We have a rental firm as a customer. They hire out feed-axis and handling units and want an AC servo motor for them, 5,000 a year. The units get bolted to a different machine every few weeks, splashed with coolant, knocked about in vans and sent out again. They need 27 Nm at standstill, 20.5 Nm at 2,000 rpm (4.3 kW) and 80 Nm in peaks, from an inverter on 400 V mains with a 600 V link. No fan and no water cooling. It has to be IP65 with the cables on. It must also creep smoothly: no more than 0.5 Nm of lumpiness with the power off. Hanging loads are held by the machine, so leave out the brake.

It has to fit what they own. That means an FF215 flange, 192 mm square, with a 180 j6 spigot 4 mm high and four M12 bolts put in from behind. The shaft end is plain, 38 k6 by 80 mm, with an M12 centre thread. Their clamped couplings and pinions pull sideways with 1,600 N halfway along it for 20,000 hours at 2,000 rpm, and now and then with 2,000 N. Their power cables have M40 x 1.5 plugs. Their signal cables have a hooded RJ45 with 24 V and 100 Mbit/s data, over which the drive wants position and winding temperature. You never know where the cables will come from, so each outlet must turn by hand through at least 240 degrees with the motor bolted down.

One fitter has to lift it, so 25 kg at most. Keep it within 360 mm from the shaft tip to the back, plugs aside, and nothing higher than 290 mm above the flange's lower edge, plugs included. Their workshop wants to change the shaft seal and the position sensor without drawing the rotor. We're a motor works, as you know, and our lathes hold 0.027 mm on a diameter at best.

## Design

**27 Nm inside a 192 mm square**

The flange fixes the width, the length limit leaves 280 mm behind the mounting face, and there is no forced cooling. So the first question is how much torque the air gap must give. With a 120 mm stator bore and a 78 mm stack, 27 Nm needs a mean shear of 27 / (2π x 0.06² x 0.078) = 15 kPa. I accept that for a motor cooled only by its surface and flange. A slimmer rotor would have less inertia, but torque goes with bore squared times length. A 90 mm bore needs a stack of 139 mm, and the motor then comes to about 388 mm against 360.

I want permanent magnets on the rotor, because an induction rotor makes heat where it is hardest to remove. Eight poles and 36 slots give a two-layer winding with coils spanning four slots. Each phase has twelve coils of 11 turns in series, 132 turns, with a winding factor of 0.945. At 2.2 mWb a pole that gives 140 V per 1,000 rpm, so 280 V at 2,000 rpm, which leaves the inverter room on 400 V mains. Warm, it gives about 2.2 Nm/A. Stall current is 27 / 2.2 = 12.3 A, or 4.9 A/mm² in 2.5 mm² of copper. With 2.7 kg of copper that is roughly 180 W of heat at stall.

The usual body is a round stack in an aluminium tube. A 5 mm tube inside 192 mm leaves a 182 mm stack. The slots end at radius 85, so the yoke would be 6 mm thick and carry 1.1 mWb / (78 x 6 mm) = 2.35 T, which is saturated. I leave the tube out and make the stack itself the painted middle wall. Its sheets are cross-shaped, with notches at the corners for the mounting bolts. The yoke is then at least 10 mm in these sheets, 1.4 T, and no joint lies between the slots and the outer surface.

That choice sets several other things. The 156 sheets of 0.5 mm M400-50A are stamped in a progressive die and lock together by half-sheared pegs; 5,000 motors a year carry the die. Four round sheets at each end, ground to 185 mm, centre the two shields. Four M8 x 130 tie screws clamp shield, stack and shield. At 8 Nm each pulls about 5 kN, so friction holds 0.1 x 20 kN x 0.09 m = 180 Nm against the 80 Nm peak. A slotted spring pin, 8 x 100, runs through every cross-shaped sheet into both shields. It clocks them and earths the stack, which people can touch. Resin, paint and flange sealant close the stack and its end joints.

**A rotor that creeps smoothly and keeps its magnets**

Each pole has two magnets in line, 3.5 mm thick and 36 degrees wide. With 36 slots and eight poles the cogging repeats every 5 degrees, so I set the two rows 2.5 degrees apart. Skewing the stator would do the same but makes the slots harder to wind. One lamination serves for both halves of the core: its nibs stand 1.25 degrees off the key, and the front half goes on turned over.

Each magnet weighs 36 g and pulls outward with 91 N at 2,000 rpm. I don't trust glue alone in a motor that gets knocked about. Nibs on the sheets place the magnets, and a 0.4 mm glass-fibre bandage holds them in: 8 x 91 N / 2π over 38.5 x 0.4 mm is 8 MPa, and glass tape stands several hundred. Its edges lie on aluminium end plates under shrunk stainless rings. That leaves 0.6 mm of running clearance. A tongue in each sheet carries torque to the C45 shaft: 80 Nm at radius 21.5 is 3.7 kN over the core's 78 mm, under 30 MPa.

**Side pull, heat and the bearings**

The bearings' middles are 120 mm apart, and the side pull acts 61 mm in front of the first. A pull of 1,600 N puts 1,600 x 181 / 120 = 2.4 kN on the front bearing. A 6208 rated at about 30.7 kN lasts roughly 17,000 hours at that load and 2,000 rpm; one rated at 32.5 kN just about reaches 20,000. With 2,000 N the shaft's weakest section is the 37.5 mm circlip groove: 104 Nm of bending gives 20 MPa and 80 Nm of torque adds 8 MPa of shear, before the notch is counted.

I fix the front bearing and let the rear 6206 float, so the coupling stays put when the shaft warms and grows. A bevelled circlip takes up the front bearing's end play, and a wave washer loads the rear one. Warm aluminium loosens round a steel ring, so an O-ring in each seat keeps the ring from creeping round.

The shields and the encoder cover are die-cast in A380, with 4.5 mm end walls on the shields. On each shield the register and the bearing seat must run true to each other. The rear one gets both in one clamping. The front one is turned on its finished register, with face, spigot and seat together.

The shaft seal is a 50 x 80 x 8 lip seal in FKM, running on a hardened collar at 5.2 m/s. It sits in front of everything else, so it comes out once the motor is unbolted and the coupling is off.

**The encoder behind, and two cables that turn**

The position sensor is a bought 56 mm optical encoder with 2,048 periods, drawn into a 1:10 taper in the shaft by one M5 screw. Such a taper doesn't let go when the screw is loosened, so the encoder's hollow shaft has an M10 x 1 thread behind the screw's head to force it off. Bolting its body down would make its small bearings fight the motor's. A stamped spring plate holds it against turning and gives in every other direction.

A straight M40 socket on top stands too high. The pad is 192.5 mm above the flange's lower edge, which leaves 97.5 mm for socket, plug and cable bend. I buy an angled socket that swivels on its flange. I know of no bought part that combines the RJ45, a sealed swivel and electronics, so the interface module is ours: a die-cast housing on a swivel base, with 270 degrees between cast stops. A tolerance ring drags at about 1.5 Nm, so the module stays where it is set. Its board is to take 24 V, digitise the encoder, read the silicon sensor on the end turns and talk at 100 Mbit/s. The leads are laid at mid-swing and twist 135 degrees each way.

**Putting it together**

The stator is wound, laced and impregnated as one piece. The front shield, with its bearing, goes onto the finished rotor, then collar, rear bearing and seal. The magnets pull hard, so a fixture guides the stator over the rotor. Rear shield and tie screws follow, then encoder and power socket. The module is built on the loose cover, its harness is plugged in, and the cover closes with four M5 screws. To change the encoder, take off the cover, pull the plugs, undo the spring plate's two M4 screws, loosen the centre screw by two turns, and run an M10 x 1 screw into the encoder's hollow shaft until it bears on that screw's head and forces the encoder off its taper. Then take both screws out and set the commutation zero again on the new one.

**Against the brief**

One change below, to the front bearing, is not yet in the model that follows, and it can't be released without it.

- Torque and power: 27 Nm at 12.3 A, and 20.5 Nm at 2,000 rpm is 4.3 kW. The constants support both; the temperature rise, with the iron's loss at speed, is to be worked out and then tested.
- Peak 80 Nm: 40 A gives 88 Nm before saturation, and the teeth already run near 1.9 T. Saturation may take 9% at most, which a field calculation has to show before release; if it takes more, the current or the stack must grow. To be tested.
- Lumpiness: I estimate about 0.1 Nm against 0.5. To be tested.
- Side pull: 20,000 hours at 1,600 N is missed with an ordinary 6208, which gives about 17,000; a 32.5 kN one just about gets there, with no margin. The front bearing must become a 6308, which at about 41 kN lasts some 40,000 hours; its seat, circlip and seal grow with it, and a deeper front shield has to be worked out within the 33 mm of length still free. These hours are for fatigue; the grease's life at running temperature is still to be calculated. The 2,000 N are met: with a notch factor of 4 the groove sees 4 x √(20² + 3 x 8²) = 97 MPa, and C45 stands about 250 in rotating bending.
- IP65: every joint has a seal, resin, sealant or a press fit, and it counts only with both plugs mated. To be tested.
- Knocks in vans: not shown. The shock on bearings, swivels and encoder has to be worked out before release, then tried in a drop test.
- Mass: met, 20.9 kg against 25; adding up my estimates piece by piece gives up to 21.8 kg.
- Length: met, 314 mm with the module facing forward and about 327 mm with it swung to the rear, against 360.
- Height: met, 255 mm. The power plug's axis is at 231.5 mm, so a plug of up to 58 mm radius stays under 290.
- Cable direction: met for either outlet alone, 270 degrees. The two heads overlap in height, so one must be turned aside before the other makes its full sweep, and some pairs of directions are shut out. Turned forward, the power socket ends 64 mm behind the mounting face, so a machine wall taller than the flange can block its plug. I have to ask the buyer whether any of their machines has such a wall, and whether they can live with the pairs of directions that are shut out.
- Flange, shaft end and plugs: made to the given sizes. The spigot's j6 band is 0.025 mm and our lathes hold 0.027, so every spigot is gauged, and any outside the band is rejected. The shaft end's k6 band is only 0.016 mm, so it is ground.
- Signal link: the jack carries 24 V and 100 Mbit/s. The board's chips are still to be laid out, and the drive's own protocol is still to be written and tested.
- Seal and encoder changed with the rotor in place: met by the layout. Without a forcing thread the encoder could be reached but not surely pulled off its taper. The M10 x 1 thread in its hollow shaft leaves a forcing screw 8 mm of grip above the loosened M5 screw. Whether the maker supplies it so has to be settled, and the pulling off is to be tested.
- No fan, water or brake: met.

One weakness matters to a firm that remounts motors often. The encoder cover's edge passes 3 mm from each mounting bolt's axis, so a straight hex bit won't go in. The bolts need an L-key or a ball-end bit. Whether the buyer can work that way is still to be asked; if not, the cover's corners must be cut back another 4 mm to pass a 10 mm bit.

design.py (build123d, millimetres) builds the pieces and their assembly, and ends with product, the parts list, where each made piece names the folder of its shop programs. Its other words: bodies: what moves as one, the first standing still; joins: how the copies of a body hold; joints: a tree, each at 0 in the pose drawn; after: joints that move first; holds_by: the pair that keeps a setting, or hand, or load; flexible: thin and springy; stops: copies that meet at the end of a range; cables: drawn only; order: each copy with the way it comes from, and how far; show: about six seconds of the product at work; stands: false if it is held, hung or bolted down; mounted: what a wall, door or bench holds; beside: lies by the product; yearly: how many are made in a year; spec: the ratings, loads, sizes and flows of such a product; drives: what moves each axis; tolerances: datums, sizes and fits that matter, by piece. Part 1 of 3:

FILE: design.py
"""Synchronous servo motor, shaft height 100: 8 poles, 27 N m at stall, 4.3 kW at 2000 rpm, plain shaft, no brake.

Pieces on the motor's axis are built along z, which runs from the shaft end to the encoder, with y up.
A name that ends in _AT is a station: the distance behind the mounting face.
The two connectors are built upright, about their swivel axes.
"""
import functools
import itertools
import math

from build123d import *


# ---- Casting
STOCK = 0.5  # machining stock on die castings
DRAFT_OUT, DRAFT_IN, DRAFT_PIN = 1, 2, 3  # outer walls, pockets, short cores and ribs
NOSE_R = 0.4  # the turning tool's nose, in inside corners
WALL, SIDE, FLANK = 4.5, 4, 3.5  # the shields' end walls, their sides and the lobes' flanks

# ---- Body
HALF = 96  # half the flange, and the height of the axis
LOBE, EAR_R, NOTCH_R = 65.5, 10, 10  # the cross: half a lobe's width, its rounded ears, the notches for the mounting screws
SEAM_BREAK = 0.6  # chamfer on each shield where it meets the stack
TIE = (-88, 47)  # a tie screw; the four stand like a pinwheel
TIE_D, TIE_L, TIE_HOLE, TIE_THREAD = 8, 130, 9, 21
REGISTER_D, REGISTER_PLAY, REGISTER_DEPTH = 185, 0.03, 2.5  # the stack's round ends centre both shields, H7 on g6
PIN = (88, 47)  # a spring pin bears on the bare edge of every cross-shaped sheet and in both shields: it earths the stack and clocks the shields
PIN_D, PIN_L, PIN_WALL, PIN_GRIP, PIN_DEPTH, EAR_BOSS = 8, 100, 0.75, 0.08, 13, 7.5

# ---- Front shield; its face is the IEC 60072 flange FF215
FLANGE_T, FLANGE_CORNER_D, FLANGE_CORNER_R = 12, 240, 5
BOLT_CIRCLE, BOLT_HOLE, BOLT_CHAMFER = 215, 14, 0.5
BOLT_SEAT_D, BOLT_SEAT_DEPTH = 20.5, 0.3  # for an ISO 7092 washer: an M12 at 70 N m presses it with 200 MPa
FLANGE_POCKET = (87, 69)
SPIGOT_D, SPIGOT_H = 180, 4  # j6
RECESS_D, RECESS_AT = 169, 4
LEDGE_D, LEDGE_H = 163, 1  # the step round the recess's floor
HUB_D, HUB_AT, HUB_END_AT = 90, 1, 32.5
FRONT_BEARING = (40, 80, 18)  # 6208: bore, outside, width
FRONT_BEARING_AT, FRONT_LIP_D, FRONT_SEAT_GRIP = 12, 73, 0.016  # N7
FRONT_SHOULDER_AT = FRONT_BEARING_AT + FRONT_BEARING[2]
FRONT_CREEP_D, FRONT_CREEP_AT = 83.2, FRONT_BEARING_AT + FRONT_BEARING[2] / 2  # an O-ring keeps the ring from creeping round when the seat is warm
BORE_CLIP_D, BORE_CLIP_T, BORE_CLIP_BEVEL = 83.5, 2.5, 15  # a bevelled circlip wedges the ring against its shoulder
BEVEL_FROM_D, BORE_CLIP_GROOVE, BORE_CLIP_RELIEF = 79, 85, 0.35  # it has the travel to take up 0.2 each way
SEAL_D, SEAL_W = 50, 8  # DIN 3760
RIBS, RIB_T = 8, 4

# ---- Stator
STACK_AT, SHEET, SHEETS = 36, 0.5, 156
STACK = SHEET * SHEETS  # the die gauges the strip and closes each pack to this height within 0.25, not to a count
END_SHEETS = 4  # round ones at each end, inside the shields
LOCK_D, LOCK_H, LOCK_GRIP = 3, 0.3, 0.02  # half-sheared pegs lock each sheet into the next, bare metal on bare metal
LOCK_R, LOCK_ANGLES = 89, (25, 65)  # in the yoke, behind two teeth of each quarter
STACK_INSET = 0.5  # the stack stands this much inside the shields' partings
STATOR_BORE, SLOTS, TOOTH_W = 120, 36, 5.2
SLOT_MOUTH, SLOT_NECK_R, SLOT_START_R, SLOT_END_R, SLOT_CORNER = 3, 61, 62.5, 85, 1
LINER_T, LINER_PLAY, LINER_CUFF, WEDGE_TOP_R = 0.3, 0.08, 5, 63.8  # the resin fills the play
LINING = LINER_PLAY + LINER_T
DIVIDER_R, DIVIDER_LIP, DIVIDER_TONGUE = 74.68, 3, 2.5  # the separator that caps the outer layer where a slot holds two phases
PAPER_T = 0.6  # a phase paper, measured round the ring of slanting end turns
COIL_SPAN = 4  # slots; two layers, 11 turns of 2.5 mm2 a coil
INNER_LAYER, OUTER_LAYER = (64.05, 74), (75.2, 84.2)
KNEE, NOSE, END_TURN = 7.5, 17, 22  # heights of an end turn above the stack
SPREAD = 4.6  # half the degrees that a coil fills in the end turns
PHASE_ANGLE, PHASE_STEP, STAR_ANGLE = 80, 30, 200  # the first coil; three slots on to the next phase; the star point
COIL_STEPS = (4, 4, 1)  # slots from coil to coil of a phase, over each pair of poles
LINK_D, LINK_PITCH, LINK_GAP = 2.4, 2.5, 1.5  # sleeved winding wire, its lanes, and degrees off a coil's middle

# ---- Rotor
POLES, TILES = 8, 2
CORE_D, MAGNET_T, MAGNET_ARC, BANDAGE_T = 111, 3.5, 36, 0.4  # 0.6 of running clearance
MAGNET_L = 38.5  # both rows go in between the end plates even if each half core is 0.25 short
STAGGER = 360 / math.lcm(SLOTS, POLES) / 2  # the two rows of magnets stand half a cogging period apart, which leaves under 1% of the stall torque
NIB_H, NIB_PLAY = 0.8, 0.1  # lands between the poles place the magnets
CORE_LOCK_D, CORE_LOCK_R = 2.5, 37  # pegs on every second spoke
CORE_BORE, CORE_GRIP = 45, 0.09  # 0.04 is left at the punch's limit; the key bears 80 N m at 21 MPa
WINDOW_R, SPOKE_W = (28, 46), 5
KEY_W, KEY_DEPTH = 6, 2.5  # the tongue that clocks each sheet
ROD_CIRCLE, ROD_HOLE, ROD_L = 100, 3.1, 95  # the rods fit closely, and centre the end plates on the core
PLATE_BORE, PLATE_T, PLATE_H, RIM_D, RIM_LAND = 93, 3, 9, 116, 2
RING_GRIP, RING_LIP, RING_H = 0.09, 1, 6.5  # shrunk on; it tightens as the aluminium warms
MAGNET_R = CORE_D / 2 + MAGNET_T
ROTOR_R = MAGNET_R + BANDAGE_T
RING_BORE = RIM_D + 2 * BANDAGE_T

# ---- Shaft; its end is DIN 748 38 k6 x 80 with a DIN 332 M12 centre hole
END_D, END_L, END_CHAMFER = 38, 80, 1.5
END_GRIP = 0.01  # the middle of k6
CENTRE_D, CENTRE_THREAD, CENTRE_DRILL, CENTRE_DEPTH, CENTRE_MOUTH = 12, 28, 10.2, 37, 18
JOURNAL_GRIP = 0.016  # k5
SHAFT_CLIP_GROOVE, SHAFT_CLIP_SLOT, SHAFT_CLIP_T = 37.5, 1.85, 1.75  # DIN 471
SHOULDER_D, NECK_D, TAIL_D = 49, 37, 24
RELIEF_W, RELIEF_DEPTH = 2, 0.3
SHAFT_END_AT = 158
TAPER_D, TAPER_L, TAPER = 9.25, 12, 0.1  # the encoder maker's 1:10 seat
TAPER_DRILL, TAPER_THREAD, TAPER_DEPTH = 7.8, 26, 30
KEYWAY = (STACK_AT, STACK_AT + STACK + 2)  # centres of its ends
COLLAR_L = FRONT_BEARING_AT - SHAFT_CLIP_T
COLLAR_GRIP = 0.045  # both faces are ground
COLLAR_BORE = FRONT_BEARING[0] + JOURNAL_GRIP - COLLAR_GRIP

# ---- Rear shield, measured from its face on the stack
REAR_AT = STACK_AT + STACK
REAR_L, EAR_SEAT = 42, 33
EAR_POCKET = (78.5, 39.5)  # inner corner of the step that a tie screw's head lies in
REAR_BEARING = (30, 62, 16)  # 6206
REAR_BEARING_AT, REAR_SEAT_PLAY = 133, 0.02
WAVE_H, SHIM_T = 2.8, 0.5  # the wave washer is 5.5 high when free, and bears on a steel shim
REAR_HUB_D, REAR_HUB_END, REAR_LIP_D = 72, 17, 44
REAR_SEAT_FLOOR = REAR_BEARING_AT + REAR_BEARING[2] + WAVE_H + SHIM_T - REAR_AT
CREEP_GROOVE_D, CREEP_GROOVE_W, CREEP_GROOVE_Z = 65.2, 2.65, 27  # an O-ring keeps the floating ring from creeping round
PILOT_D, PILOT_BORE, PILOT_H, PILOT_PLAY = 108, 100, 6, 0.06  # centres the cover
PILOT_GROOVE_D, PILOT_GROOVE_W, PILOT_GROOVE_FROM = 104.8, 2.65, 1.3
COVER_SCREWS, COVER_THREAD = 120, 11  # square pattern
WING_SCREWS, WING_THREAD = 84, 9
EARTH, EARTH_SEAT, EARTH_THREAD, EARTH_WASHER_T, LUG_ANGLE = (-22, 48), 31, 7.5, 0.5, 100
GROMMET_R, GROMMET_ANGLE, GROMMET_HOLE = 43, 70, 8
SENSOR_SOCKET_D, SENSOR_SOCKET_L, SENSOR_PLUG_D, SENSOR_PLUG_L = 5.5, 12, 4, 10  # the socket passes the bare hole
POWER_X, POWER_AT, POWER_PAD = -31, 136, 96.5
POWER_RIB_W, POWER_RIB_DEPTH = 7.6, 9  # keep the socket's threads blind, so that no water passes its seal
POWER_BASE, POWER_SCREWS, LEAD_HOLE = 40, 32, 22  # the square flange of an M40 angled socket
POWER_THREAD, POWER_DRILL = 6.1, 7.3

# ---- Encoder and its cover
COVER_AT = REAR_AT + REAR_L
COVER_HALF, COVER_CORNER, COVER_T = (80, 83), (67, 66), 4.5
COVER_L, COVER_WALL, COVER_SEAT, COVER_BOSS = 78, 3.2, 7, 6.5
SIGNAL_X, SIGNAL_AT, SIGNAL_PAD = 25, 182, 84
SIGNAL_BASE, SIGNAL_SCREWS, SIGNAL_PAD_T, TOWER_BORE, TOWER_POCKET = 30, 23, 6, 20, 18
SPRING_T, SPRING_BORE, SPRING_HUB_D, SPRING_BAR, SPRING_EYE_D = 0.4, 16, 23, 9, 9
LEG_W, LEG_L, LEG_Y, LEG_GAP = 1.2, 17, 22.3, 1.2  # the spring plate's eight legs, and the line of the inner ones
SPRING_FRAME = (32, 36)  # the top corner of its frame
ENCODER_AT = COVER_AT + PILOT_H + SPRING_T
ENCODER_D, ENCODER_L, ENCODER_SCREWS, ENCODER_SCREW_AT = 56, 42, 34, 184
FORCING_D, FORCING_PITCH, FORCING_AT, FORCING_END_AT = 10, 1, 190, 199  # a screw in this thread bears on the loosened centre screw and forces the encoder off its taper

# ---- Power socket, measured from its pad
SOCKET_FLANGE_T, SOCKET_STUB_D, SOCKET_STUB_H, SOCKET_PIN_Z = 5, 32, 22, 13.5
SOCKET_D, SOCKET_TOP, SOCKET_AXIS, SOCKET_L = 42, 60.5, 39, 72
SOCKET_THREAD_D, SOCKET_RING_D, INSERT_D = 40, 47, 32  # M40 x 1.5
INSERT_FROM, CONTACT_FROM, CONTACT_R = 32, 27, 9
POWER_SWING = (-260, 10)

# ---- Interface module; the housing is measured from its underside
SWIVEL_D, SWIVEL_PLAY, SWIVEL_BORE, SWIVEL_L = 18, 0.05, 12, 15.2  # the harness's plug passes the bore
SWIVEL_COLLAR_D, SWIVEL_H, SWIVEL_FLANGE_T = 24, 16.5, 4
MOUTH_D, MOUTH_RAMP = 19, (5.8, 7.2)  # the O-ring passes the set screw's hole untouched, and is squeezed on the ramp below it
SWIVEL_GROOVE_D, SWIVEL_GROOVE_W, SWIVEL_GROOVE_Z = 15.6, 2, 4  # the O-ring's
KEEP_GROOVE_D, KEEP_GROOVE_W, KEEP_GROOVE_Z, KEEP_PLAY = 16, 2.5, 8.8, 0.15  # the set screw's, on the wet side of the O-ring
DRAG_W, DRAG_Z, DRAG_T, DRAG_WAVES, DRAG_SQUEEZE = 4, 13.4, 0.2, 12, 0.12  # a tolerance ring gives the swivel its drag
SLEEVE_T, SLEEVE_GRIP, SLEEVE_LIP, SLEEVE_SLIT = 1, 0.2, 1, 0.2  # the rubber lining of the neck
ROOT_D, ROOT_H = 21.6, 4  # the root of the neck rides on the collar
STOP_R, STOP_ANGLE, STOP_ARC = (11.9, 14.8), 180, 36  # the base's stop: 8 N m presses its flank with 70 MPa
BASE_RECESS_D, BASE_RECESS = 25.2, 1.2
BOX_W, BOX_FRONT, BOX_BACK, BOX_H, BOX_R, BOX_WALL, BOX_DRAFT = 31, -63, 20, 32, 3.3, 2.2, 1.5
BOX_PARTING, NOSE_STOCK = 27.5, 0.8  # the nose is faced flat
LUG_FROM, LUG_L, LUG_H, LUG_PROUD = 0.8, 5.5, 6, 1.5  # the lugs end on the die's parting
CHIN, CHIN_H, CHIN_R = 4, 8.5, 5  # the step under the nose, and the nose's lower corners
LID_H, LID_SEAT, LID_NOTCH = 4.7, 2.3, 6.7  # the screws' heads lie in notches at the corners
GASKET_T, GASKET_GAP, LID_FOOT = 1, 0.8, 2.9  # a foot beyond each screw stops the lid with the gasket squeezed 20%
GASKET_SHORE = 50  # Shore A: soft, so that the lid doesn't bow between its screws
LID_INSET, LID_THREAD = 3.9, 6
BOARD_W, BOARD_FRONT, BOARD_BACK, BOARD_T, BOARD_Z = 24, -56, 9, 1.6, 13.2
BOARD_SCREWS, BOARD_THREAD = [(-8.7, -38.3), (8.7, -38.3), (8.7, 5.7)], 5.5
BOARD_SLIDE = 4  # the board is let down this far back, then pushed forward into the port
JACK_W, JACK_L, JACK_H = 16.4, 21.7, 13.5  # a screened RJ45 jack, IEC 60603-7
JACK_FRONT = BOX_FRONT - 0.75  # it stands out of the nose as far as the port's gasket does when squeezed
JACK_PEGS = [(side * 5.715, JACK_FRONT + 10.95) for side in (-1, 1)]
JACK_TABS = [(side * 7.75, JACK_FRONT + 14) for side in (-1, 1)]
JACK_PINS = [(1.27 * (k - 4.5), JACK_FRONT + 19.84 - 2.54 * (k % 2)) for k in range(10) if k != 7]
PORT_PLAY, PORT_R, PORT_DEPTH, PORT_Z = 0.35, 1, 4.5, BOARD_Z + BOARD_T + JACK_H / 2
PORT_GASKET, PORT_GASKET_R = (23, 20), 2.5  # the signal plug's hood hooks over the lugs and presses it on the nose
HEADER_PINS = [(1.27 * (k // 2 - 3.5), 1.27 * (k % 2 - 0.5)) for k in range(16)]
HARNESS_PLUG = (10.5, 3.4)
LID_SCREWS = [(side * (BOX_W / 2 - LID_INSET), y) for y in (BOX_FRONT + LID_INSET, BOX_BACK - LID_INSET) for side in (-1, 1)]
PLUG_GRIP = 0.06  # harness plugs in their sockets
SIGNAL_SWING = (-260, 10)

# ---- Earth lug, 2.5 mm2 for M4
RING_TERMINAL_BARE_HOLE = 4.3  # hole in the palm
RING_TERMINAL_BARE_B = 8  # palm width
RING_TERMINAL_BARE_T = 1.6  # palm thickness
RING_TERMINAL_BARE_L = 18  # length overall
RING_TERMINAL_BARE_TUBE = 4.2  # tube diameter
RING_TERMINAL_BARE_INNER = 2.6  # tube bore
RING_TERMINAL_BARE_BARREL = 7  # tube length for the crimp

CAP_D, CAP_L, CAP_RIBS, CAP_RIB_R, CAP_PLACE, CAP_ANGLE = 18, 28, 12, 0.7, (52, 241), 45
CAP_AXIS = (CAP_D / 2 - CAP_RIB_R) * math.cos(math.pi / CAP_RIBS) + CAP_RIB_R

PITCH = {2: 0.4, 2.5: 0.45, 3: 0.5, 4: 0.7, 5: 0.8, 8: 1.25, 12: 1.75}  # ISO metric coarse
BASE = (Align.CENTER, Align.CENTER, Align.MIN)
TOP = (Align.CENTER, Align.CENTER, Align.MAX)


# ---------------------------------------------------------------- Helpers
def tan(degrees):
    return math.tan(math.radians(degrees))


def turned(point, degrees):
    c, s = math.cos(math.radians(degrees)), math.sin(math.radians(degrees))
    return (point[0] * c - point[1] * s, point[0] * s + point[1] * c)


def pinwheel(point, count=4):
    return [turned(point, 360 * k / count) for k in range(count)]


def square(side, centre=(0, 0)):
    return [(centre[0] + x, centre[1] + y) for x, y in pinwheel((side / 2, side / 2))]


def outline(corners):
    """A face through corners (x, y) or (x, y, radius)."""
    with BuildSketch(mode=Mode.PRIVATE) as sketch:
        with BuildLine():
            Polyline(*[c[:2] for c in corners], close=True)
        make_face()
        for x, y, radius in (c for c in corners if len(c) == 3):
            fillet(sketch.vertices().sort_by_distance((x, y, 0))[0], radius)
    face = sketch.face()
    return face if face.normal_at().Z > 0 else -face


def lathed(corners):
    """The solid that a half section of corners (r, z) or (r, z, radius) sweeps about z."""
    return Solid.revolve(Plane.XZ * outline(corners), 360, Axis.Z)


def drafted(shape, start, end, angle, tip_r=0):
    """A prism of a flat shape from z = start to end, narrowing by the draft angle; tip_r rounds its far edges."""
    prism = Solid.extrude(shape.face(), (0, 0, abs(end - start)))
    prism = prism.draft(prism.faces().filter_by(Plane.XY, reverse=True), Plane.XY, angle)
    if tip_r:
        prism = prism.fillet(tip_r, prism.faces().sort_by(Axis.Z)[-1].edges())
    return Pos(0, 0, start) * (prism if end > start else prism.mirror(Plane.XY))


def post(d, start, end, angle=DRAFT_PIN):
    """A round boss or core pin, d across at z = end and wider towards start."""
    return lathed([(0, start), (d / 2 + abs(end - start) * tan(angle), start), (d / 2, end), (0, end)])


def drill_depth(d, thread):
    return thread + 3 * PITCH[d]


def tapped(d, thread, deep=None):
    """A blind tapped hole, from z = 0 downward."""
    core, deep = (d - PITCH[d]) / 2, deep or drill_depth(d, thread)
    return lathed([(0, 1), (d / 2, 1), (d / 2, -thread), (core, -thread), (core, -deep), (0, -deep - core / tan(70))])


def down(z):
    """A plane at z for features that are cut from below."""
    return Plane((0, 0, z), x_dir=(1, 0, 0), z_dir=(0, 0, -1))


def on_top(x, y, z):
    """A plane that faces up, on a piece that lies along the motor's axis."""
    return Plane((x, y, z), x_dir=(1, 0, 0), z_dir=(0, 1, 0))


def cross(inset=0.0):
    """Corners of the body's outline."""
    half, lobe = HALF - inset, LOBE - inset
    quarter = [(half, lobe, EAR_R - inset), (lobe, lobe, NOTCH_R + inset), (lobe, half, EAR_R - inset)]
    return [(*turned(c, 90 * k), c[2]) for k in range(4) for c in quarter]


def shield_room():
    """The room inside a shield at its open face: the cross, less a boss in each ear that is drilled."""
    half, lobe = HALF - SIDE, LOBE - FLANK
    near, far, bulge = PIN[1] - EAR_BOSS, PIN[1] + EAR_BOSS, PIN[0] - EAR_BOSS
    plain = [(half, lobe, EAR_R - SIDE)]
    bossed = [(half, near, 3), (bulge, near, 7), (bulge, far, 7), (half, far, 3), (half, lobe, 4)]
    tie_ear = [(y, x, r) for x, y, r in reversed(bossed)]
    quarters = [[*ear, (lobe, lobe, NOTCH_R + FLANK), *tie_ear] for ear in (bossed, plain, plain, plain)]
    return outline([(*turned(c, 90 * k), c[2]) for k, quarter in enumerate(quarters) for c in quarter])


def register_bore():
    """Half section of the register, in depths below a shield's face on the stack. It is cut in the walls' lands."""
    r = (REGISTER_D + REGISTER_PLAY) / 2
    return [(r + 0.6, -0.3), (r, 0.3), (r, REGISTER_DEPTH), (r - 5, REGISTER_DEPTH)]


def register():
    bore = register_bore()
    return lathed([(0, bore[0][1]), *bore, (0, REGISTER_DEPTH)])


def seam_break(face_z, parting_z):
    """The chamfer round a shield's face on the stack, as a frame to take off."""
    way = 1 if face_z > parting_z else -1
    inset = (abs(face_z - parting_z) - SEAM_BREAK) * tan(DRAFT_OUT)
    start = face_z - way * (SEAM_BREAK + 0.5)
    frame = Pos(0, 0, start + way * 1.5) * Solid.make_box(200, 200, 3, Plane((-100, -100, -1.5)))
    return frame - drafted(outline(cross(inset - 0.5)), start, start + way * 3, 45)


# ---------------------------------------------------------------- Shields and cover
@functools.cache
def front_shield_casting():
    floor = RECESS_AT + WALL
    seat, hub = FRONT_BEARING[1] / 2 - STOCK, HUB_D / 2
    with BuildPart() as casting:
        with BuildSketch(mode=Mode.PRIVATE) as flange:
            Rectangle(2 * HALF, 2 * HALF)
            Circle(FLANGE_CORNER_D / 2, mode=Mode.INTERSECT)
            fillet(flange.vertices(), FLANGE_CORNER_R)
        add(drafted(flange.sketch, FLANGE_T, -STOCK, DRAFT_OUT))
        add(drafted(outline(cross()), FLANGE_T, STACK_AT + STOCK, DRAFT_OUT))
        add(post(SPIGOT_D + 2 * STOCK, 0, -SPIGOT_H - STOCK))
        # The recess between spigot and hub
        ledge = [(RECESS_D / 2 - 0.7, RECESS_AT - LEDGE_H, 1.5), (LEDGE_D / 2, RECESS_AT - LEDGE_H), (LEDGE_D / 2 - LEDGE_H / 2, RECESS_AT)]
        add(lathed([(0, -6), (RECESS_D / 2 + 0.2, -6), *ledge, (hub + 1.5, RECESS_AT, 2), (hub, HUB_AT - STOCK), (0, HUB_AT - STOCK)]), mode=Mode.SUBTRACT)
        # Room for the end turns, bearing hub and ribs
        dish = lathed([(0, -1), (RECESS_D / 2 + WALL + 4, -1), (RECESS_D / 2 + WALL - 1, floor, 2), (0, floor)])
        add(drafted(shield_room(), STACK_AT + STOCK, WALL, DRAFT_IN, 1.2) - dish, mode=Mode.SUBTRACT)
        add(lathed([(0, floor - 1), (hub + 4, floor - 1), (hub + 4, floor), (hub + 0.8, floor, 2), (hub, HUB_END_AT, 1), (0, HUB_END_AT)]))
        rib = drafted(outline([(hub - 2, -RIB_T / 2 - 0.5), (62, -RIB_T / 2 - 0.5), (62, RIB_T / 2 + 0.5), (hub - 2, RIB_T / 2 + 0.5)]), floor - 1, 25, DRAFT_PIN)
        rib &= lathed([(0, floor - 1), (61, floor - 1), (hub - 1, 25), (0, 25)])
        with PolarLocations(0, RIBS):
            add(rib)
        # Cored: the bearing bore, the mounting holes and a lead in each boss
        add(lathed([(0, 0), (seat, 0), (seat - 0.7, FRONT_SHOULDER_AT - STOCK, 1), (FRONT_LIP_D / 2 - STOCK, FRONT_SHOULDER_AT - STOCK), (FRONT_LIP_D / 2 - STOCK - 0.2, HUB_END_AT + 1), (0, HUB_END_AT + 1)]), mode=Mode.SUBTRACT)
        with PolarLocations(BOLT_CIRCLE / 2, 4, 45):
            add(post(BOLT_HOLE - 0.5, FLANGE_T + 1, -1, -DRAFT_IN), mode=Mode.SUBTRACT)
        with Locations(*pinwheel(TIE), PIN):
            add(post(4.5, STACK_AT + 1, WALL + 2, DRAFT_IN), mode=Mode.SUBTRACT)
        # The flange's corners are cored from behind on both sides of each hole
        with Locations(*pinwheel(FLANGE_POCKET), *pinwheel(FLANGE_POCKET[::-1])):
            add(post(5.2, FLANGE_T + 1, WALL), mode=Mode.SUBTRACT)
    return casting.part


def bevel_at(d):
    """The station of the circlip's bevel, and of its groove's flank, at a diameter."""
    return FRONT_BEARING_AT - BORE_CLIP_T + (d - BEVEL_FROM_D) / 2 * tan(BORE_CLIP_BEVEL)


def front_bore():
    """Half section of the seal and bearing bore, without grooves."""
    seat = (FRONT_BEARING[1] - FRONT_SEAT_GRIP) / 2
    return [(seat + 0.3, HUB_AT), (seat, HUB_AT + 0.8), (seat, FRONT_SHOULDER_AT, NOSE_R), (FRONT_LIP_D / 2, FRONT_SHOULDER_AT), (FRONT_LIP_D / 2, HUB_END_AT + 1)]


def clip_groove():
    back = FRONT_BEARING_AT + BORE_CLIP_RELIEF
    return [*[(d / 2, bevel_at(d)) for d in (BEVEL_FROM_D, BORE_CLIP_GROOVE)], (BORE_CLIP_GROOVE / 2, back), (BEVEL_FROM_D / 2, back)]


def spigot_profile():
    r = SPIGOT_D / 2
    return [(RECESS_D / 2 - 2, -SPIGOT_H), (r - 0.8, -SPIGOT_H), (r, 0.8 - SPIGOT_H), (r, 0, NOSE_R), (FLANGE_CORNER_D / 2 + 2, 0)]


def make_front_shield():
    with BuildPart() as shield:
        add(front_shield_casting())
        # Turned first: the face on the stack and the register
        split(bisect_by=Plane.XY.offset(STACK_AT), keep=Keep.BOTTOM)
        add(down(STACK_AT) * register(), mode=Mode.SUBTRACT)
        # Turned on the register, in one clamping: face, spigot, hub and bore
        face = spigot_profile()
        add(lathed([*face, (face[-1][0], -6), (face[0][0], -6)]), mode=Mode.SUBTRACT)
        add(lathed([(0, -1), (HUB_D / 2 + 3, -1), (HUB_D / 2 + 3, HUB_AT), *front_bore(), (0, HUB_END_AT + 1)]), mode=Mode.SUBTRACT)
        add(lathed(clip_groove()), mode=Mode.SUBTRACT)
        add(ring(FRONT_LIP_D, FRONT_CREEP_D, FRONT_CREEP_AT - CREEP_GROOVE_W / 2, FRONT_CREEP_AT + CREEP_GROOVE_W / 2), mode=Mode.SUBTRACT)
        # Milled: the seam, the mounting holes with their chamfers and seats, and the holes in the rim
        add(seam_break(STACK_AT, FLANGE_T), mode=Mode.SUBTRACT)
        r, seat, floor = BOLT_HOLE / 2, BOLT_SEAT_D / 2, FLANGE_T - BOLT_SEAT_DEPTH
        with PolarLocations(BOLT_CIRCLE / 2, 4, 45):
            add(lathed([(0, 0), (r + BOLT_CHAMFER, 0), (r, BOLT_CHAMFER), (r, floor), (seat, floor), (seat, FLANGE_T + 1), (0, FLANGE_T + 1)]), mode=Mode.SUBTRACT)
        with Locations(Plane.XY.offset(STACK_AT)):
            with Locations(*pinwheel(TIE)):
                add(tapped(TIE_D, TIE_THREAD), mode=Mode.SUBTRACT)
            with Locations(PIN):
                add(pin_hole(), mode=Mode.SUBTRACT)
    return shield.part


def pin_hole():
    r = PIN_D / 2
    return lathed([(0, 1), (r + 0.4, 1), (r + 0.4, 0), (r, -0.4), (r, -PIN_DEPTH), (0, -PIN_DEPTH - r / tan(70))])


@functools.cache
def rear_shield_casting():
    web, back, boss_end = REAR_L - WALL, REAR_L + STOCK, REAR_L - drill_depth(5, COVER_THREAD) - 3
    seat, hub, top = REAR_BEARING[1] / 2 - STOCK, REAR_HUB_D / 2, REAR_L + PILOT_H + STOCK
    with BuildPart() as casting:
        add(drafted(outline(cross()), EAR_SEAT, -STOCK, DRAFT_OUT))
        add(drafted(outline(cross()), EAR_SEAT, back, DRAFT_OUT))
        # The pad for the power socket
        pad = outline([(POWER_X + side * (POWER_BASE / 2 + 1), y) for side, y in ((-1, HALF - 3), (1, HALF - 3), (1, POWER_PAD + STOCK + 0.3), (-1, POWER_PAD + STOCK + 0.3))])
        add(drafted(pad, EAR_SEAT, POWER_AT - REAR_AT - POWER_BASE / 2, DRAFT_OUT))
        add(drafted(pad, EAR_SEAT, back, DRAFT_OUT))
        # Room for the end turns and leads
        add(drafted(shield_room(), -STOCK, web, DRAFT_IN, 1.2), mode=Mode.SUBTRACT)
        # A rib under each pair of the socket's screws
        side, low = POWER_RIB_W / 2, POWER_PAD - POWER_RIB_DEPTH
        rib = drafted(outline([(-side, low, 1.5), (side, low, 1.5), (side, HALF - 2.5), (-side, HALF - 2.5)]), 1, web + 1, -DRAFT_OUT)
        with Locations(*[(POWER_X + x, 0) for x in (-POWER_SCREWS / 2, POWER_SCREWS / 2)]):
            add(rib)
        # A step in every second ear sinks the tie screw's head
        x, y = EAR_POCKET
        with PolarLocations(0, 4):
            add(drafted(outline([(-x + 4.5, y - 4.5, 10), (-x + 4.5, LOBE - 2), (-HALF + 2, LOBE - 2, 7), (-HALF + 2, y - 4.5)]), web + 1, EAR_SEAT - WALL, DRAFT_PIN))
            add(drafted(outline([(-x + 0.5, y - 0.5, 9), (-x + 0.5, LOBE + 8), (-HALF - 5, LOBE + 8), (-HALF - 5, y - 0.5)]), back, EAR_SEAT, DRAFT_PIN), mode=Mode.SUBTRACT)
        # Bearing hub, ribs and screw bosses
        add(lathed([(0, web + 1), (hub + 3, web + 1), (hub + 3, web), (hub + 0.7, web, 1.5), (hub, REAR_HUB_END, 1), (0, REAR_HUB_END)]))
        with PolarLocations(0, RIBS):
            add(drafted(outline([(hub - 2, -RIB_T / 2), (HALF - 2, -RIB_T / 2), (HALF - 2, RIB_T / 2), (hub - 2, RIB_T / 2)]), web + 1, EAR_SEAT - 1, DRAFT_PIN))
        with Locations(*square(COVER_SCREWS)):
            add(post(10.5, web + 1, boss_end))
        near, far = COVER_SCREWS / math.sqrt(2), REGISTER_D / 2 + 2
        with PolarLocations(0, 4, 45):
            add(drafted(outline([(near, -4), (far, -4), (far, 4), (near, 4)]), web + 1, boss_end + 1, DRAFT_PIN))
        with Locations(*pinwheel((WING_SCREWS / 2, 0), 2)):
            add(post(8, web + 1, EAR_SEAT + 1))
        with Locations(EARTH):
            add(post(10, web + 1, EARTH_SEAT - STOCK))
        # The cover's pilot, and in it two posts for the encoder's spring plate
        add(post(PILOT_D + 2 * STOCK, REAR_L, top))
        add(lathed([(0, top), (PILOT_BORE / 2, top), (PILOT_BORE / 2 - 0.35, REAR_L, 0.8), (0, REAR_L)]), mode=Mode.SUBTRACT)
        with Locations(*pinwheel((WING_SCREWS / 2, 0), 2)):
            add(post(8, web + 1, top))
        # Cored: the bearing bore, the tie screws' holes, and the pin's boss from both ends
        add(lathed([(0, REAR_HUB_END - 1), (seat, REAR_HUB_END - 1), (seat - 0.6, REAR_SEAT_FLOOR - STOCK, 1), (REAR_LIP_D / 2, REAR_SEAT_FLOOR - STOCK), (REAR_LIP_D / 2 - 0.4, REAR_L + 1), (0, REAR_L + 1)]), mode=Mode.SUBTRACT)
        with Locations(*pinwheel(TIE)):
            add(post(TIE_HOLE - 3, -1, EAR_SEAT + 1, DRAFT_IN), mode=Mode.SUBTRACT)
        with Locations(PIN):
            add(post(4.8, -1, 18), mode=Mode.SUBTRACT)
            add(post(5.5, back + 1, 23), mode=Mode.SUBTRACT)
        # Leads for the threads along the axis
        with Locations(*square(COVER_SCREWS)):
            add(post(2.8, back + 1, REAR_L - 9), mode=Mode.SUBTRACT)
        with Locations(*pinwheel((WING_SCREWS / 2, 0), 2)):
            add(post(2.5, top + 1, REAR_L - 1, DRAFT_IN), mode=Mode.SUBTRACT)
        with Locations(EARTH):
            add(post(2.5, EARTH_SEAT - 1, web + 1, DRAFT_IN), mode=Mode.SUBTRACT)
    return casting.part


def rear_bore():
    """Half section of the floating bearing's seat."""
    seat = (REAR_BEARING[1] + REAR_SEAT_PLAY) / 2
    return [(seat + 0.6, REAR_HUB_END), (seat, REAR_HUB_END + 1), (seat, REAR_SEAT_FLOOR, NOSE_R / 2), (REAR_LIP_D / 2 - 1, REAR_SEAT_FLOOR)]


def pilot_profile():
    r, top = (PILOT_D - PILOT_PLAY) / 2, REAR_L + PILOT_H
    return [(WING_SCREWS / 2 - 7, top), (r - 0.4, top), (r, top - 0.8), (r, REAR_L, NOSE_R), (FLANGE_CORNER_D / 2 - 2, REAR_L)]


def make_rear_shield():
    pad = on_top(POWER_X, POWER_PAD, POWER_AT - REAR_AT)
    with BuildPart() as shield:
        add(rear_shield_casting())
        # Turned: the face on the stack, register and bearing seat in one clamping, then the pilot with its O-ring groove
        split(bisect_by=Plane.XY, keep=Keep.TOP)
        add(register(), mode=Mode.SUBTRACT)
        add(lathed([(0, REAR_HUB_END - 1), (rear_bore()[0][0], REAR_HUB_END - 1), *rear_bore(), (0, REAR_SEAT_FLOOR)]), mode=Mode.SUBTRACT)
        add(ring(REAR_LIP_D, CREEP_GROOVE_D, CREEP_GROOVE_Z - CREEP_GROOVE_W / 2, CREEP_GROOVE_Z + CREEP_GROOVE_W / 2), mode=Mode.SUBTRACT)
        face = pilot_profile()
        add(lathed([*face, (face[-1][0], face[0][1] + 2), (face[0][0], face[0][1] + 2)]), mode=Mode.SUBTRACT)
        groove = REAR_L + PILOT_GROOVE_FROM
        add(ring(PILOT_GROOVE_D, PILOT_D + 2, groove, groove + PILOT_GROOVE_W), mode=Mode.SUBTRACT)
        # Milled from the stack's side
        add(seam_break(0, EAR_SEAT), mode=Mode.SUBTRACT)
        with Locations(*pinwheel(TIE)):
            add(post(TIE_HOLE, -1, EAR_SEAT + 1, 0), mode=Mode.SUBTRACT)
        with Locations(PIN):
            add(down(0) * pin_hole(), mode=Mode.SUBTRACT)
        with Locations(EARTH):
            add(post(14, EARTH_SEAT - 1, EARTH_SEAT, 0), mode=Mode.SUBTRACT)
            add(down(EARTH_SEAT) * tapped(4, EARTH_THREAD), mode=Mode.SUBTRACT)
        # Drilled from the back
        with Locations(*[(x, y, REAR_L) for x, y in square(COVER_SCREWS)]):
            add(tapped(5, COVER_THREAD), mode=Mode.SUBTRACT)
        with Locations(*[(x, y, REAR_L + PILOT_H) for x, y in pinwheel((WING_SCREWS / 2, 0), 2)]):
            add(tapped(4, WING_THREAD), mode=Mode.SUBTRACT)
        with Locations(turned((GROMMET_R, 0), GROMMET_ANGLE)):
            add(post(GROMMET_HOLE, REAR_L - WALL - 1, REAR_L + 1, 0), mode=Mode.SUBTRACT)
        # Milled from the top: the socket's pad, the way for the leads and four threads
        split(bisect_by=pad, keep=Keep.BOTTOM)
        with Locations(pad):
            Cylinder(LEAD_HOLE / 2, 12, align=TOP, mode=Mode.SUBTRACT)
            with Locations(*square(POWER_SCREWS)):
                add(tapped(4, POWER_THREAD, POWER_DRILL), mode=Mode.SUBTRACT)
    return shield.part


def cover_room():
    r = PILOT_D / 2 - STOCK
    end = COVER_L - COVER_WALL
    return lathed([(0, -1), (r, -1), (r - end * tan(DRAFT_IN), end, 6), (0, end)])


def tower_core(beyond=1):
    """The side core that opens the tower into the dome."""
    return on_top(SIGNAL_X, SIGNAL_PAD, SIGNAL_AT - COVER_AT) * post(TOWER_BORE - 2, beyond, -58, DRAFT_OUT)


@functools.cache
def encoder_cover_casting():
    (wide, high), (cut_x, cut_y) = COVER_HALF, COVER_CORNER
    r, half, tube = PILOT_D / 2 - STOCK + COVER_WALL, SIGNAL_BASE / 2 + 2, TOWER_BORE / 2 + COVER_WALL
    middle, top, under = SIGNAL_AT - COVER_AT, SIGNAL_PAD + STOCK + 0.6, SIGNAL_PAD - SIGNAL_PAD_T
    with BuildPart() as casting:
        quarter = [(wide, cut_y, 5), (cut_x, high, 5)]
        plate = [*quarter, *[(-x, y, c) for x, y, c in reversed(quarter)]]
        add(drafted(outline([*plate, *[(-x, -y, c) for x, y, c in plate]]), -STOCK, COVER_T, DRAFT_PIN, 1))
        # Dome, screw bosses and ribs
        add(lathed([(0, 1), (r + 4, 1), (r + 4, COVER_T), (r - COVER_T * tan(DRAFT_IN), COVER_T, 3), (r - COVER_L * tan(DRAFT_IN), COVER_L, 9), (0, COVER_L)]))
        with Locations(*square(COVER_SCREWS)):
            add(post(11, 1, COVER_BOSS))
        with PolarLocations(0, 4, 45):
            add(drafted(outline([(r - 2, -1.8), (81, -1.8), (81, 1.8), (r - 2, 1.8)]), 1, COVER_BOSS - 0.5, DRAFT_PIN))
        # The tower: a foot against the flange, a round back, and the pad on top
        with Locations((SIGNAL_X, 0)):
            add(drafted(outline([(-half, 28), (half, 28), (half, top), (-half, top)]), -STOCK, TOWER_POCKET + COVER_WALL, DRAFT_OUT))
            add(drafted(outline([(-half + 1, under), (half - 1, under), (half - 1, top - 0.1), (1 - half, top - 0.1)]), 1, middle + SIGNAL_BASE / 2, DRAFT_OUT))
        with BuildSketch(on_top(SIGNAL_X, 28, middle)) as back:
            add(outline([(-tube - 0.2, 7), (-tube + 0.2, -tube, tube - 0.6), (tube - 0.2, -tube, tube - 0.6), (tube + 0.2, 7)]))
        extrude(back.sketch, amount=under + 1 - 28)
        add(cover_room(), mode=Mode.SUBTRACT)
        add(tower_core(), mode=Mode.SUBTRACT)
        # The foot is cored from the flange's face, round the tower's tube
        with BuildSketch(mode=Mode.PRIVATE) as pocket:
            with Locations((SIGNAL_X, 0)):
                Rectangle(2 * half - 2 * COVER_WALL + 0.6, under, align=(Align.CENTER, Align.MIN))
            Circle(r + 0.5, mode=Mode.SUBTRACT)
            fillet(pocket.vertices(), 2)
        sheath = on_top(SIGNAL_X, 0, middle) * post(2 * tube, 0, top, 0)
        add(drafted(pocket.sketch, -STOCK, TOWER_POCKET, DRAFT_PIN) - sheath, mode=Mode.SUBTRACT)
    return casting.part


def cover_bore():
    r = PILOT_D / 2
    return [(r + 0.5, 0), (r, 1), (r, COVER_SEAT), (r - 1.2, COVER_SEAT + 1.2)]


def make_encoder_cover():
    pad = on_top(SIGNAL_X, SIGNAL_PAD, SIGNAL_AT - COVER_AT)
    with BuildPart() as cover:
        add(encoder_cover_casting())
        split(bisect_by=Plane.XY, keep=Keep.TOP)
        add(lathed([(0, 0), *cover_bore(), (0, cover_bore()[-1][1])]), mode=Mode.SUBTRACT)
        with Locations(*square(COVER_SCREWS)):
            add(post(5.5, -1, COVER_BOSS + 1, 0), mode=Mode.SUBTRACT)
        split(bisect_by=pad, keep=Keep.BOTTOM)
        with Locations(pad):
            with Locations(*square(SIGNAL_SCREWS)):
                add(post(3, 1, -SIGNAL_PAD_T - 3, 0), mode=Mode.SUBTRACT)
    return cover.part


def ring(bore, outside, start, end):
    return lathed([(bore / 2, start), (outside / 2, start), (outside / 2, end), (bore / 2, end)])


# ---------------------------------------------------------------- Stator
def slot_half(r, inset=0.0):
    """Half a slot's width between parallel teeth."""
    return r * tan(180 / SLOTS) - (TOOTH_W / 2 + inset) / math.cos(math.pi / SLOTS)


def both_sides(half):
    return [*half, *[(c[0], -c[1], *c[2:]) for c in reversed(half)]]


def slot_corners():
    return both_sides([(STATOR_BORE / 2 - 1, SLOT_MOUTH / 2), (SLOT_NECK_R, SLOT_MOUTH / 2, 0.3), (SLOT_START_R, slot_half(SLOT_START_R), 0.5), (SLOT_END_R, slot_half(SLOT_END_R), SLOT_CORNER)])


def pegs(places, d):
    """What half shears raise on a sheet."""
    return [Pos(*place) * post(d + LOCK_GRIP, SHEET, SHEET + LOCK_H - LOCK_GRIP, 0) for place in places]


def pits(places, d):
    """What they leave under it, for the pegs of the sheet before."""
    return [Pos(*place) * post(d, 0, LOCK_H, 0) for place in places]


def stator_locks():
    return [place for angle in LOCK_ANGLES for place in pinwheel(turned((LOCK_R, 0), angle))]


def make_stator_lamination():
    with BuildPart() as lamination:
        with BuildSketch():
            add(outline(cross(STACK_INSET)))
            Circle(STATOR_BORE / 2, mode=Mode.SUBTRACT)
            with PolarLocations(0, SLOTS):
                add(outline(slot_corners()), mode=Mode.SUBTRACT)
            with Locations(*pinwheel(TIE)):
                Circle(TIE_HOLE / 2, mode=Mode.SUBTRACT)
            with Locations(*pinwheel(PIN)):
                Circle(PIN_D / 2, mode=Mode.SUBTRACT)
        extrude(amount=SHEET)
        add(pegs(stator_locks(), LOCK_D))
        add(pits(stator_locks(), LOCK_D), mode=Mode.SUBTRACT)
    return lamination.part


def make_end_lamination():
    with BuildPart() as lamination:
        with BuildSketch():
            Circle(REGISTER_D / 2)
            Circle(STATOR_BORE / 2, mode=Mode.SUBTRACT)
            with PolarLocations(0, SLOTS):
                add(outline(slot_corners()), mode=Mode.SUBTRACT)
        extrude(amount=SHEET)
        add(pegs(stator_locks(), LOCK_D))
        add(pits(stator_locks(), LOCK_D), mode=Mode.SUBTRACT)
    return lamination.part


def liner_corners():
    start, end = SLOT_START_R + 0.3, SLOT_END_R - LINER_PLAY
    outer = both_sides([(start, slot_half(start, LINER_PLAY)), (end, slot_half(end, LINER_PLAY), SLOT_CORNER)])
    inner = both_sides([(start, slot_half(start, LINING)), (end - LINER_T, slot_half(end - LINER_T, LINING), SLOT_CORNER - LINER_T)])
    return outer + inner[::-1]


def make_slot_liner():
    with BuildPart() as liner:
        with BuildSketch(Plane.XY.offset(-LINER_CUFF)):
            add(outline(liner_corners()))
        extrude(amount=STACK + 2 * LINER_CUFF)
    return liner.part


def wedge_corners():
    r = SLOT_START_R + 0.1
    return both_sides([(SLOT_NECK_R + 0.1, SLOT_MOUTH / 2 + 0.05), (r - 0.4, slot_half(r, LINING + 0.05)), (WEDGE_TOP_R, slot_half(r, LINING + 0.05))])


def make_slot_wedge():
    with BuildPart() as wedge:
        with BuildSketch(Plane.XY.offset(-LINER_CUFF)):
            add(outline(wedge_corners()))
        extrude(amount=STACK + 2 * LINER_CUFF)
    return wedge.part


def divider_corners():
    """A shallow U whose lips lie between the outer layer and the liner."""
    floor, lip, bend = DIVIDER_R + LINER_T, DIVIDER_R + DIVIDER_LIP, LINER_T
    outer = both_sides([(lip, slot_half(lip, LINING)), (DIVIDER_R, slot_half(DIVIDER_R, LINING), bend + LINER_T)])
    inner = both_sides([(lip, slot_half(lip, LINING + LINER_T)), (floor, slot_half(floor, LINING + LINER_T), bend)])
    return outer + inner[::-1]


def tongue_half():
    return slot_half(DIVIDER_R, LINING + 3 * LINER_T)


def make_slot_separator():
    """A tongue at each end laps over the ring in the end turns."""
    with BuildPart() as separator:
        with BuildSketch(Plane.XY.offset(-LINER_CUFF)):
            add(outline(divider_corners()))
        extrude(amount=STACK + 2 * LINER_CUFF)
        with Locations((DIVIDER_R + LINER_T / 2, 0, STACK / 2)):
            Box(LINER_T, 2 * tongue_half(), STACK + 2 * (LINER_CUFF + DIVIDER_TONGUE))
    return separator.part


def section_at(corners, z, angle):
    return Wire.make_polygon([(*turned(c, angle), z) for c in corners])


def coil_section(layer, z, angle, spread=False):
    """A coil side in its slot, or spread out in the end turn."""
    lining = LINING + 0.03 + (LINER_T if layer == OUTER_LAYER else 0)
    return section_at(both_sides([(r, r * tan(SPREAD) if spread else slot_half(r, lining)) for r in layer]), z, angle)


def end_turn_steps():
    """Height above the stack, degrees off the coil's middle, and whether the wires have spread."""
    reach = COIL_SPAN * 180 / SLOTS
    return [(LINER_CUFF + 0.3, reach, False), (KNEE, 0.85 * reach, True), ((KNEE + NOSE) / 2, 0.425 * reach, True), (NOSE, 0, True)]


def make_coil():
    """A diamond coil: one side lies in the mouth of a slot, the other on the floor of the fourth slot on."""
    steps = end_turn_steps()
    with BuildPart() as coil:
        for layer, side in ((INNER_LAYER, -1), (OUTER_LAYER, 1)):
            front = [coil_section(layer, -h, side * angle, spread) for h, angle, spread in reversed(steps)]
            back = [coil_section(layer, STACK + h, side * angle, spread) for h, angle, spread in steps]
            add(Solid.make_loft(front + back, ruled=True))
        whole = (INNER_LAYER[0], OUTER_LAYER[1])
        for start, way in ((-NOSE, -1), (STACK + NOSE, 1)):
            nose = Solid.extrude(Face(coil_section(whole, start, 0, True)), (0, 0, way * (END_TURN - NOSE)))
            add(nose.fillet(2, nose.faces().sort_by(Axis.Z)[-1 if way > 0 else 0].edges()))
    return coil.part


def make_phase_separator():
    with BuildPart() as separator:
        add(ring(2 * INNER_LAYER[1] + 0.5, 2 * INNER_LAYER[1] + 1.3, 0, NOSE - LINER_CUFF))
    return separator.part


def paper_corners(start, end):
    """A phase paper's section on a coil's flank, between two radii."""
    edge = [(r, r * tan(SPREAD)) for r in (start + 0.1, end - 0.1)]
    return [*edge, *[(x, y + PAPER_T) for x, y in reversed(edge)]]


def phase_paper(way):
    """It lies on the flank of an end turn, and is slit for the ring between the layers."""
    with BuildPart() as paper:
        for layer, side in ((INNER_LAYER, -1), (OUTER_LAYER, 1)):
            add(Solid.make_loft([section_at(paper_corners(*layer), way * h, side * angle) for h, angle, _ in end_turn_steps()[1:]], ruled=True))
        add(Solid.extrude(Face(section_at(paper_corners(INNER_LAYER[0], OUTER_LAYER[1]), way * NOSE, 0)), (0, 0, way * (END_TURN - NOSE))))
    return paper.part


def make_front_phase_paper():
    return phase_paper(-1)


def make_rear_phase_paper():
    return phase_paper(1)


def phase_coils(phase):
    """A phase's twelve coils in series, counted in slots from the first coil."""
    steps = itertools.accumulate((COIL_STEPS * (POLES // 2))[:-1], initial=0)
    return [phase * PHASE_STEP * SLOTS // 360 - k for k in steps]


def phases_differ(a, b):
    return not any({a % SLOTS, b % SLOTS} <= {k % SLOTS for k in phase_coils(phase)} for phase in range(3))


MIXED_SLOTS = [k for k in range(SLOTS) if phases_differ(k - COIL_SPAN // 2, k + COIL_SPAN // 2)]
PAPERED_COILS = [k for k in range(SLOTS) if phases_differ(k, k + 1)]


def make_lacing():
    with BuildPart() as lacing:
        add(ring(2 * OUTER_LAYER[1] + 0.5, 2 * OUTER_LAYER[1] + 1.7, -3, 3))
    return lacing.part


def sleeve(width, height):
    """A flattened insulating sleeve that lies along a coil's nose."""
    with BuildPart() as sleeved:
        with Locations(((INNER_LAYER[0] + OUTER_LAYER[1]) / 2, 0, 0)):
            Box(16, width, height, align=BASE)
        fillet(sleeved.edges().filter_by(Axis.X), 0.3 * height)
    return sleeved.part


def make_temperature_sensor():
    return sleeve(4.5, 2.6)


def make_star_point():
    return sleeve(8, 5)

# ---------------------------------------------------------------- Rotor
def shaft_front():
    """Half section from the shaft end to the core's shoulder, without grooves."""
    end, journal, shoulder = (END_D + END_GRIP) / 2, (FRONT_BEARING[0] + JOURNAL_GRIP) / 2, SHOULDER_D / 2
    return [(end - END_CHAMFER, -END_L), (end, END_CHAMFER - END_L), (end, 0), (journal - 0.5, 0), (journal, 0.8), (journal, FRONT_SHOULDER_AT),
            (shoulder - 0.5, FRONT_SHOULDER_AT), (shoulder, FRONT_SHOULDER_AT + 0.5), (shoulder, STACK_AT)]


def shaft_rear():
    """Half section from the encoder end to the core's shoulder, without grooves."""
    tail, journal, neck, seat = TAIL_D / 2, (REAR_BEARING[0] + JOURNAL_GRIP) / 2, NECK_D / 2, (CORE_BORE + CORE_GRIP) / 2
    journal_end = REAR_BEARING_AT + REAR_BEARING[2] + 2
    return [(tail - 0.5, SHAFT_END_AT), (tail, SHAFT_END_AT - 0.5), (tail, journal_end, NOSE_R), (journal - 0.6, journal_end), (journal, journal_end - 1), (journal, REAR_BEARING_AT),
            (neck - 0.5, REAR_BEARING_AT), (neck, REAR_BEARING_AT - 0.5), (neck, REAR_AT + 2, NOSE_R), (seat - 0.6, REAR_AT + 2), (seat, REAR_AT), (seat, STACK_AT)]


def shaft_grooves():
    """Diameter, start and width of the circlip's groove and of the relief at each ground shoulder."""
    return [(END_D - 2 * RELIEF_DEPTH, -RELIEF_W, RELIEF_W), (SHAFT_CLIP_GROOVE, FRONT_BEARING_AT - SHAFT_CLIP_SLOT, SHAFT_CLIP_SLOT),
            (FRONT_BEARING[0] - 2 * RELIEF_DEPTH, FRONT_SHOULDER_AT - RELIEF_W, RELIEF_W),
            (CORE_BORE - 2 * RELIEF_DEPTH, STACK_AT, RELIEF_W), (REAR_BEARING[0] - 2 * RELIEF_DEPTH, REAR_BEARING_AT, RELIEF_W)]


def make_shaft():
    with BuildPart() as shaft:
        add(lathed([(0, -END_L), *shaft_front(), *reversed(shaft_rear()), (0, SHAFT_END_AT)]))
        for d, start, width in shaft_grooves():
            add(ring(d, SHOULDER_D + 2, start, start + width), mode=Mode.SUBTRACT)
        # The centre hole
        r, core, mouth = CENTRE_D / 2, CENTRE_DRILL / 2, CENTRE_MOUTH / 2
        hole = [(0, 0), (mouth, 0), (r, (mouth - r) / tan(30)), (r, CENTRE_THREAD), (core, CENTRE_THREAD), (core, CENTRE_DEPTH), (0, CENTRE_DEPTH + core / tan(70))]
        with Locations((0, 0, -END_L)):
            add(lathed(hole), mode=Mode.SUBTRACT)
        # The encoder's taper and the M5 thread of its centre screw
        r, small, pilot = TAPER_D / 2, (TAPER_D - TAPER * TAPER_L) / 2, TAPER_DRILL / 2
        hole = [(0, 0), (r, 0), (small, -TAPER_L), (pilot, -TAPER_L), (pilot, -TAPER_L - 1), (2.5, -TAPER_L - 1 - (pilot - 2.5) / tan(70)),
                (2.5, -TAPER_THREAD), (2.1, -TAPER_THREAD), (2.1, -TAPER_DEPTH), (0, -TAPER_DEPTH - 2.1 / tan(70))]
        with Locations((0, 0, SHAFT_END_AT)):
            add(lathed(hole), mode=Mode.SUBTRACT)
        # The keyway, open to the rear
        with BuildSketch(on_top(0, CORE_BORE / 2 - KEY_DEPTH, 0)):
            with Locations((0, -sum(KEYWAY) / 2)):
                SlotCenterToCenter(KEYWAY[1] - KEYWAY[0], KEY_W, rotation=90)
        extrude(amount=KEY_W, mode=Mode.SUBTRACT)
    return shaft.part


def collar_profile():
    bore, r = COLLAR_BORE / 2, SEAL_D / 2
    return [(bore + 0.3, 0), (r - 0.4, 0), (r, 1), (r, COLLAR_L - 0.3), (r - 0.3, COLLAR_L), (bore + 0.3, COLLAR_L), (bore, COLLAR_L - 0.6), (bore, 0.3)]


def make_seal_collar():
    with BuildPart() as collar:
        add(lathed(collar_profile()))
    return collar.part


def window_corners():
    """A window under a pole, between two spokes."""
    angle = 180 / POLES
    edge = [turned((math.sqrt(r * r - SPOKE_W ** 2 / 4), -SPOKE_W / 2), angle) for r in WINDOW_R]
    return [(*edge[0], 2), (*edge[1], 2.5), (WINDOW_R[1] + 0.5, 0, 20), (edge[1][0], -edge[1][1], 2.5), (edge[0][0], -edge[0][1], 2)]


def core_locks():
    return pinwheel(turned((CORE_LOCK_R, 0), 180 / POLES))


def make_rotor_lamination():
    """Its nibs stand half the stagger off the key. The front half of the core is turned over, so they stand off the other way there."""
    seat = MAGNET_ARC / 2 + math.degrees(NIB_PLAY / (CORE_D / 2))
    with BuildPart() as lamination:
        with BuildSketch():
            Circle(CORE_D / 2 + NIB_H)
            with PolarLocations(0, POLES, STAGGER / 2):
                add(outline([(0, 0), *[turned((CORE_D, 0), side * seat) for side in (-1, 1)]]), mode=Mode.SUBTRACT)
            Circle(CORE_D / 2)
            Circle(CORE_BORE / 2, mode=Mode.SUBTRACT)
            with Locations((0, CORE_BORE / 2 + 0.2)):
                RectangleRounded(KEY_W - 0.1, 2 * KEY_DEPTH, 0.5)
            with PolarLocations(0, POLES):
                add(outline(window_corners()), mode=Mode.SUBTRACT)
            with PolarLocations(ROD_CIRCLE / 2, 4):
                Circle(ROD_HOLE / 2, mode=Mode.SUBTRACT)
        extrude(amount=SHEET)
        add(pegs(core_locks(), CORE_LOCK_D))
        add(pits(core_locks(), CORE_LOCK_D), mode=Mode.SUBTRACT)
    return lamination.part


def magnet_angle(row, pole):
    return 360 * pole / POLES + (row - 0.5) * STAGGER


def make_magnet():
    with BuildPart() as magnet:
        with BuildSketch(Plane.XZ.rotated((0, 0, -MAGNET_ARC / 2))):
            with Locations((CORE_D / 2 + MAGNET_T / 2, STACK / TILES / 2)):
                Rectangle(MAGNET_T, MAGNET_L)
        revolve(axis=Axis.Z, revolution_arc=MAGNET_ARC)
    return magnet.part


def end_plate_profile():
    """An L in section: the rim carries the bandage's edge, and its land the securing ring."""
    bore, rim, land, inside = PLATE_BORE / 2, RIM_D / 2, (RING_BORE + RING_GRIP) / 2, CORE_D / 2
    return [(bore, 0), (MAGNET_R, 0), (MAGNET_R, 1), (rim, PLATE_T), (rim, PLATE_H - RIM_LAND), (land, PLATE_H - RIM_LAND), (land, PLATE_H - 0.5), (land - 0.3, PLATE_H),
            (inside, PLATE_H), (inside, PLATE_T), (bore, PLATE_T)]


def make_end_plate():
    with BuildPart() as plate:
        add(lathed(end_plate_profile()))
        with PolarLocations(ROD_CIRCLE / 2, 4):
            add(post(ROD_HOLE, -1, PLATE_T + 1, 0), mode=Mode.SUBTRACT)
    return plate.part


def securing_ring_profile():
    bore, lip = RING_BORE / 2, CORE_D / 2
    return [(bore + 0.3, RING_LIP - RING_H), (ROTOR_R, RING_LIP - RING_H), (ROTOR_R, RING_LIP), (lip, RING_LIP), (lip, 0), (bore, 0), (bore, RING_LIP - RING_H + 0.6)]


def make_securing_ring():
    with BuildPart() as securing:
        add(lathed(securing_ring_profile()))
    return securing.part


def make_bandage():
    """Two opposed layers of glass tape, wound from the middle out."""
    edge = [(RIM_D / 2, PLATE_H - RIM_LAND), (RIM_D / 2, PLATE_T), (MAGNET_R, 1)]
    inside = [*[(r, -z) for r, z in edge], *[(r, STACK + z) for r, z in reversed(edge)]]
    with BuildPart() as bandage:
        add(lathed([*inside, *[(r + BANDAGE_T, z) for r, z in reversed(inside)]]))
    return bandage.part


# ---------------------------------------------------------------- Bearings, rings and seals
def bearing_sizes(bore, outside):
    """Pitch radius, ball radius and half the gap between the rings."""
    return (bore + outside) / 4, 0.155 * (outside - bore), 0.095 * (outside - bore)


def inner_ring(bore, outside, width):
    pitch, ball, gap = bearing_sizes(bore, outside)
    with BuildPart() as inner:
        add(lathed([(bore / 2, 0, 1), (pitch - gap, 0), (pitch - gap, width), (bore / 2, width, 1)]))
        with Locations((0, 0, width / 2)):
            Torus(pitch, ball, mode=Mode.SUBTRACT)
    return inner.part


def outer_ring(bore, outside, width):
    """The outer ring with its nine balls and two seals."""
    pitch, ball, gap = bearing_sizes(bore, outside)
    lip = pitch - gap + 0.03
    with BuildPart() as outer:
        add(lathed([(outside / 2, 0, 1), (outside / 2, width, 1), (pitch + gap, width), (pitch + gap, width - 0.4), (lip, width - 0.4), (lip, width - 1.4), (pitch + gap, width - 1.4),
                    (pitch + gap, 1.4), (lip, 1.4), (lip, 0.4), (pitch + gap, 0.4), (pitch + gap, 0)]))
        with Locations((0, 0, width / 2)):
            with PolarLocations(pitch, 9, 20):
                Sphere(ball - 0.03)
    return outer.part


def make_front_inner_ring():
    return inner_ring(*FRONT_BEARING)


def make_front_outer_ring():
    return outer_ring(*FRONT_BEARING)
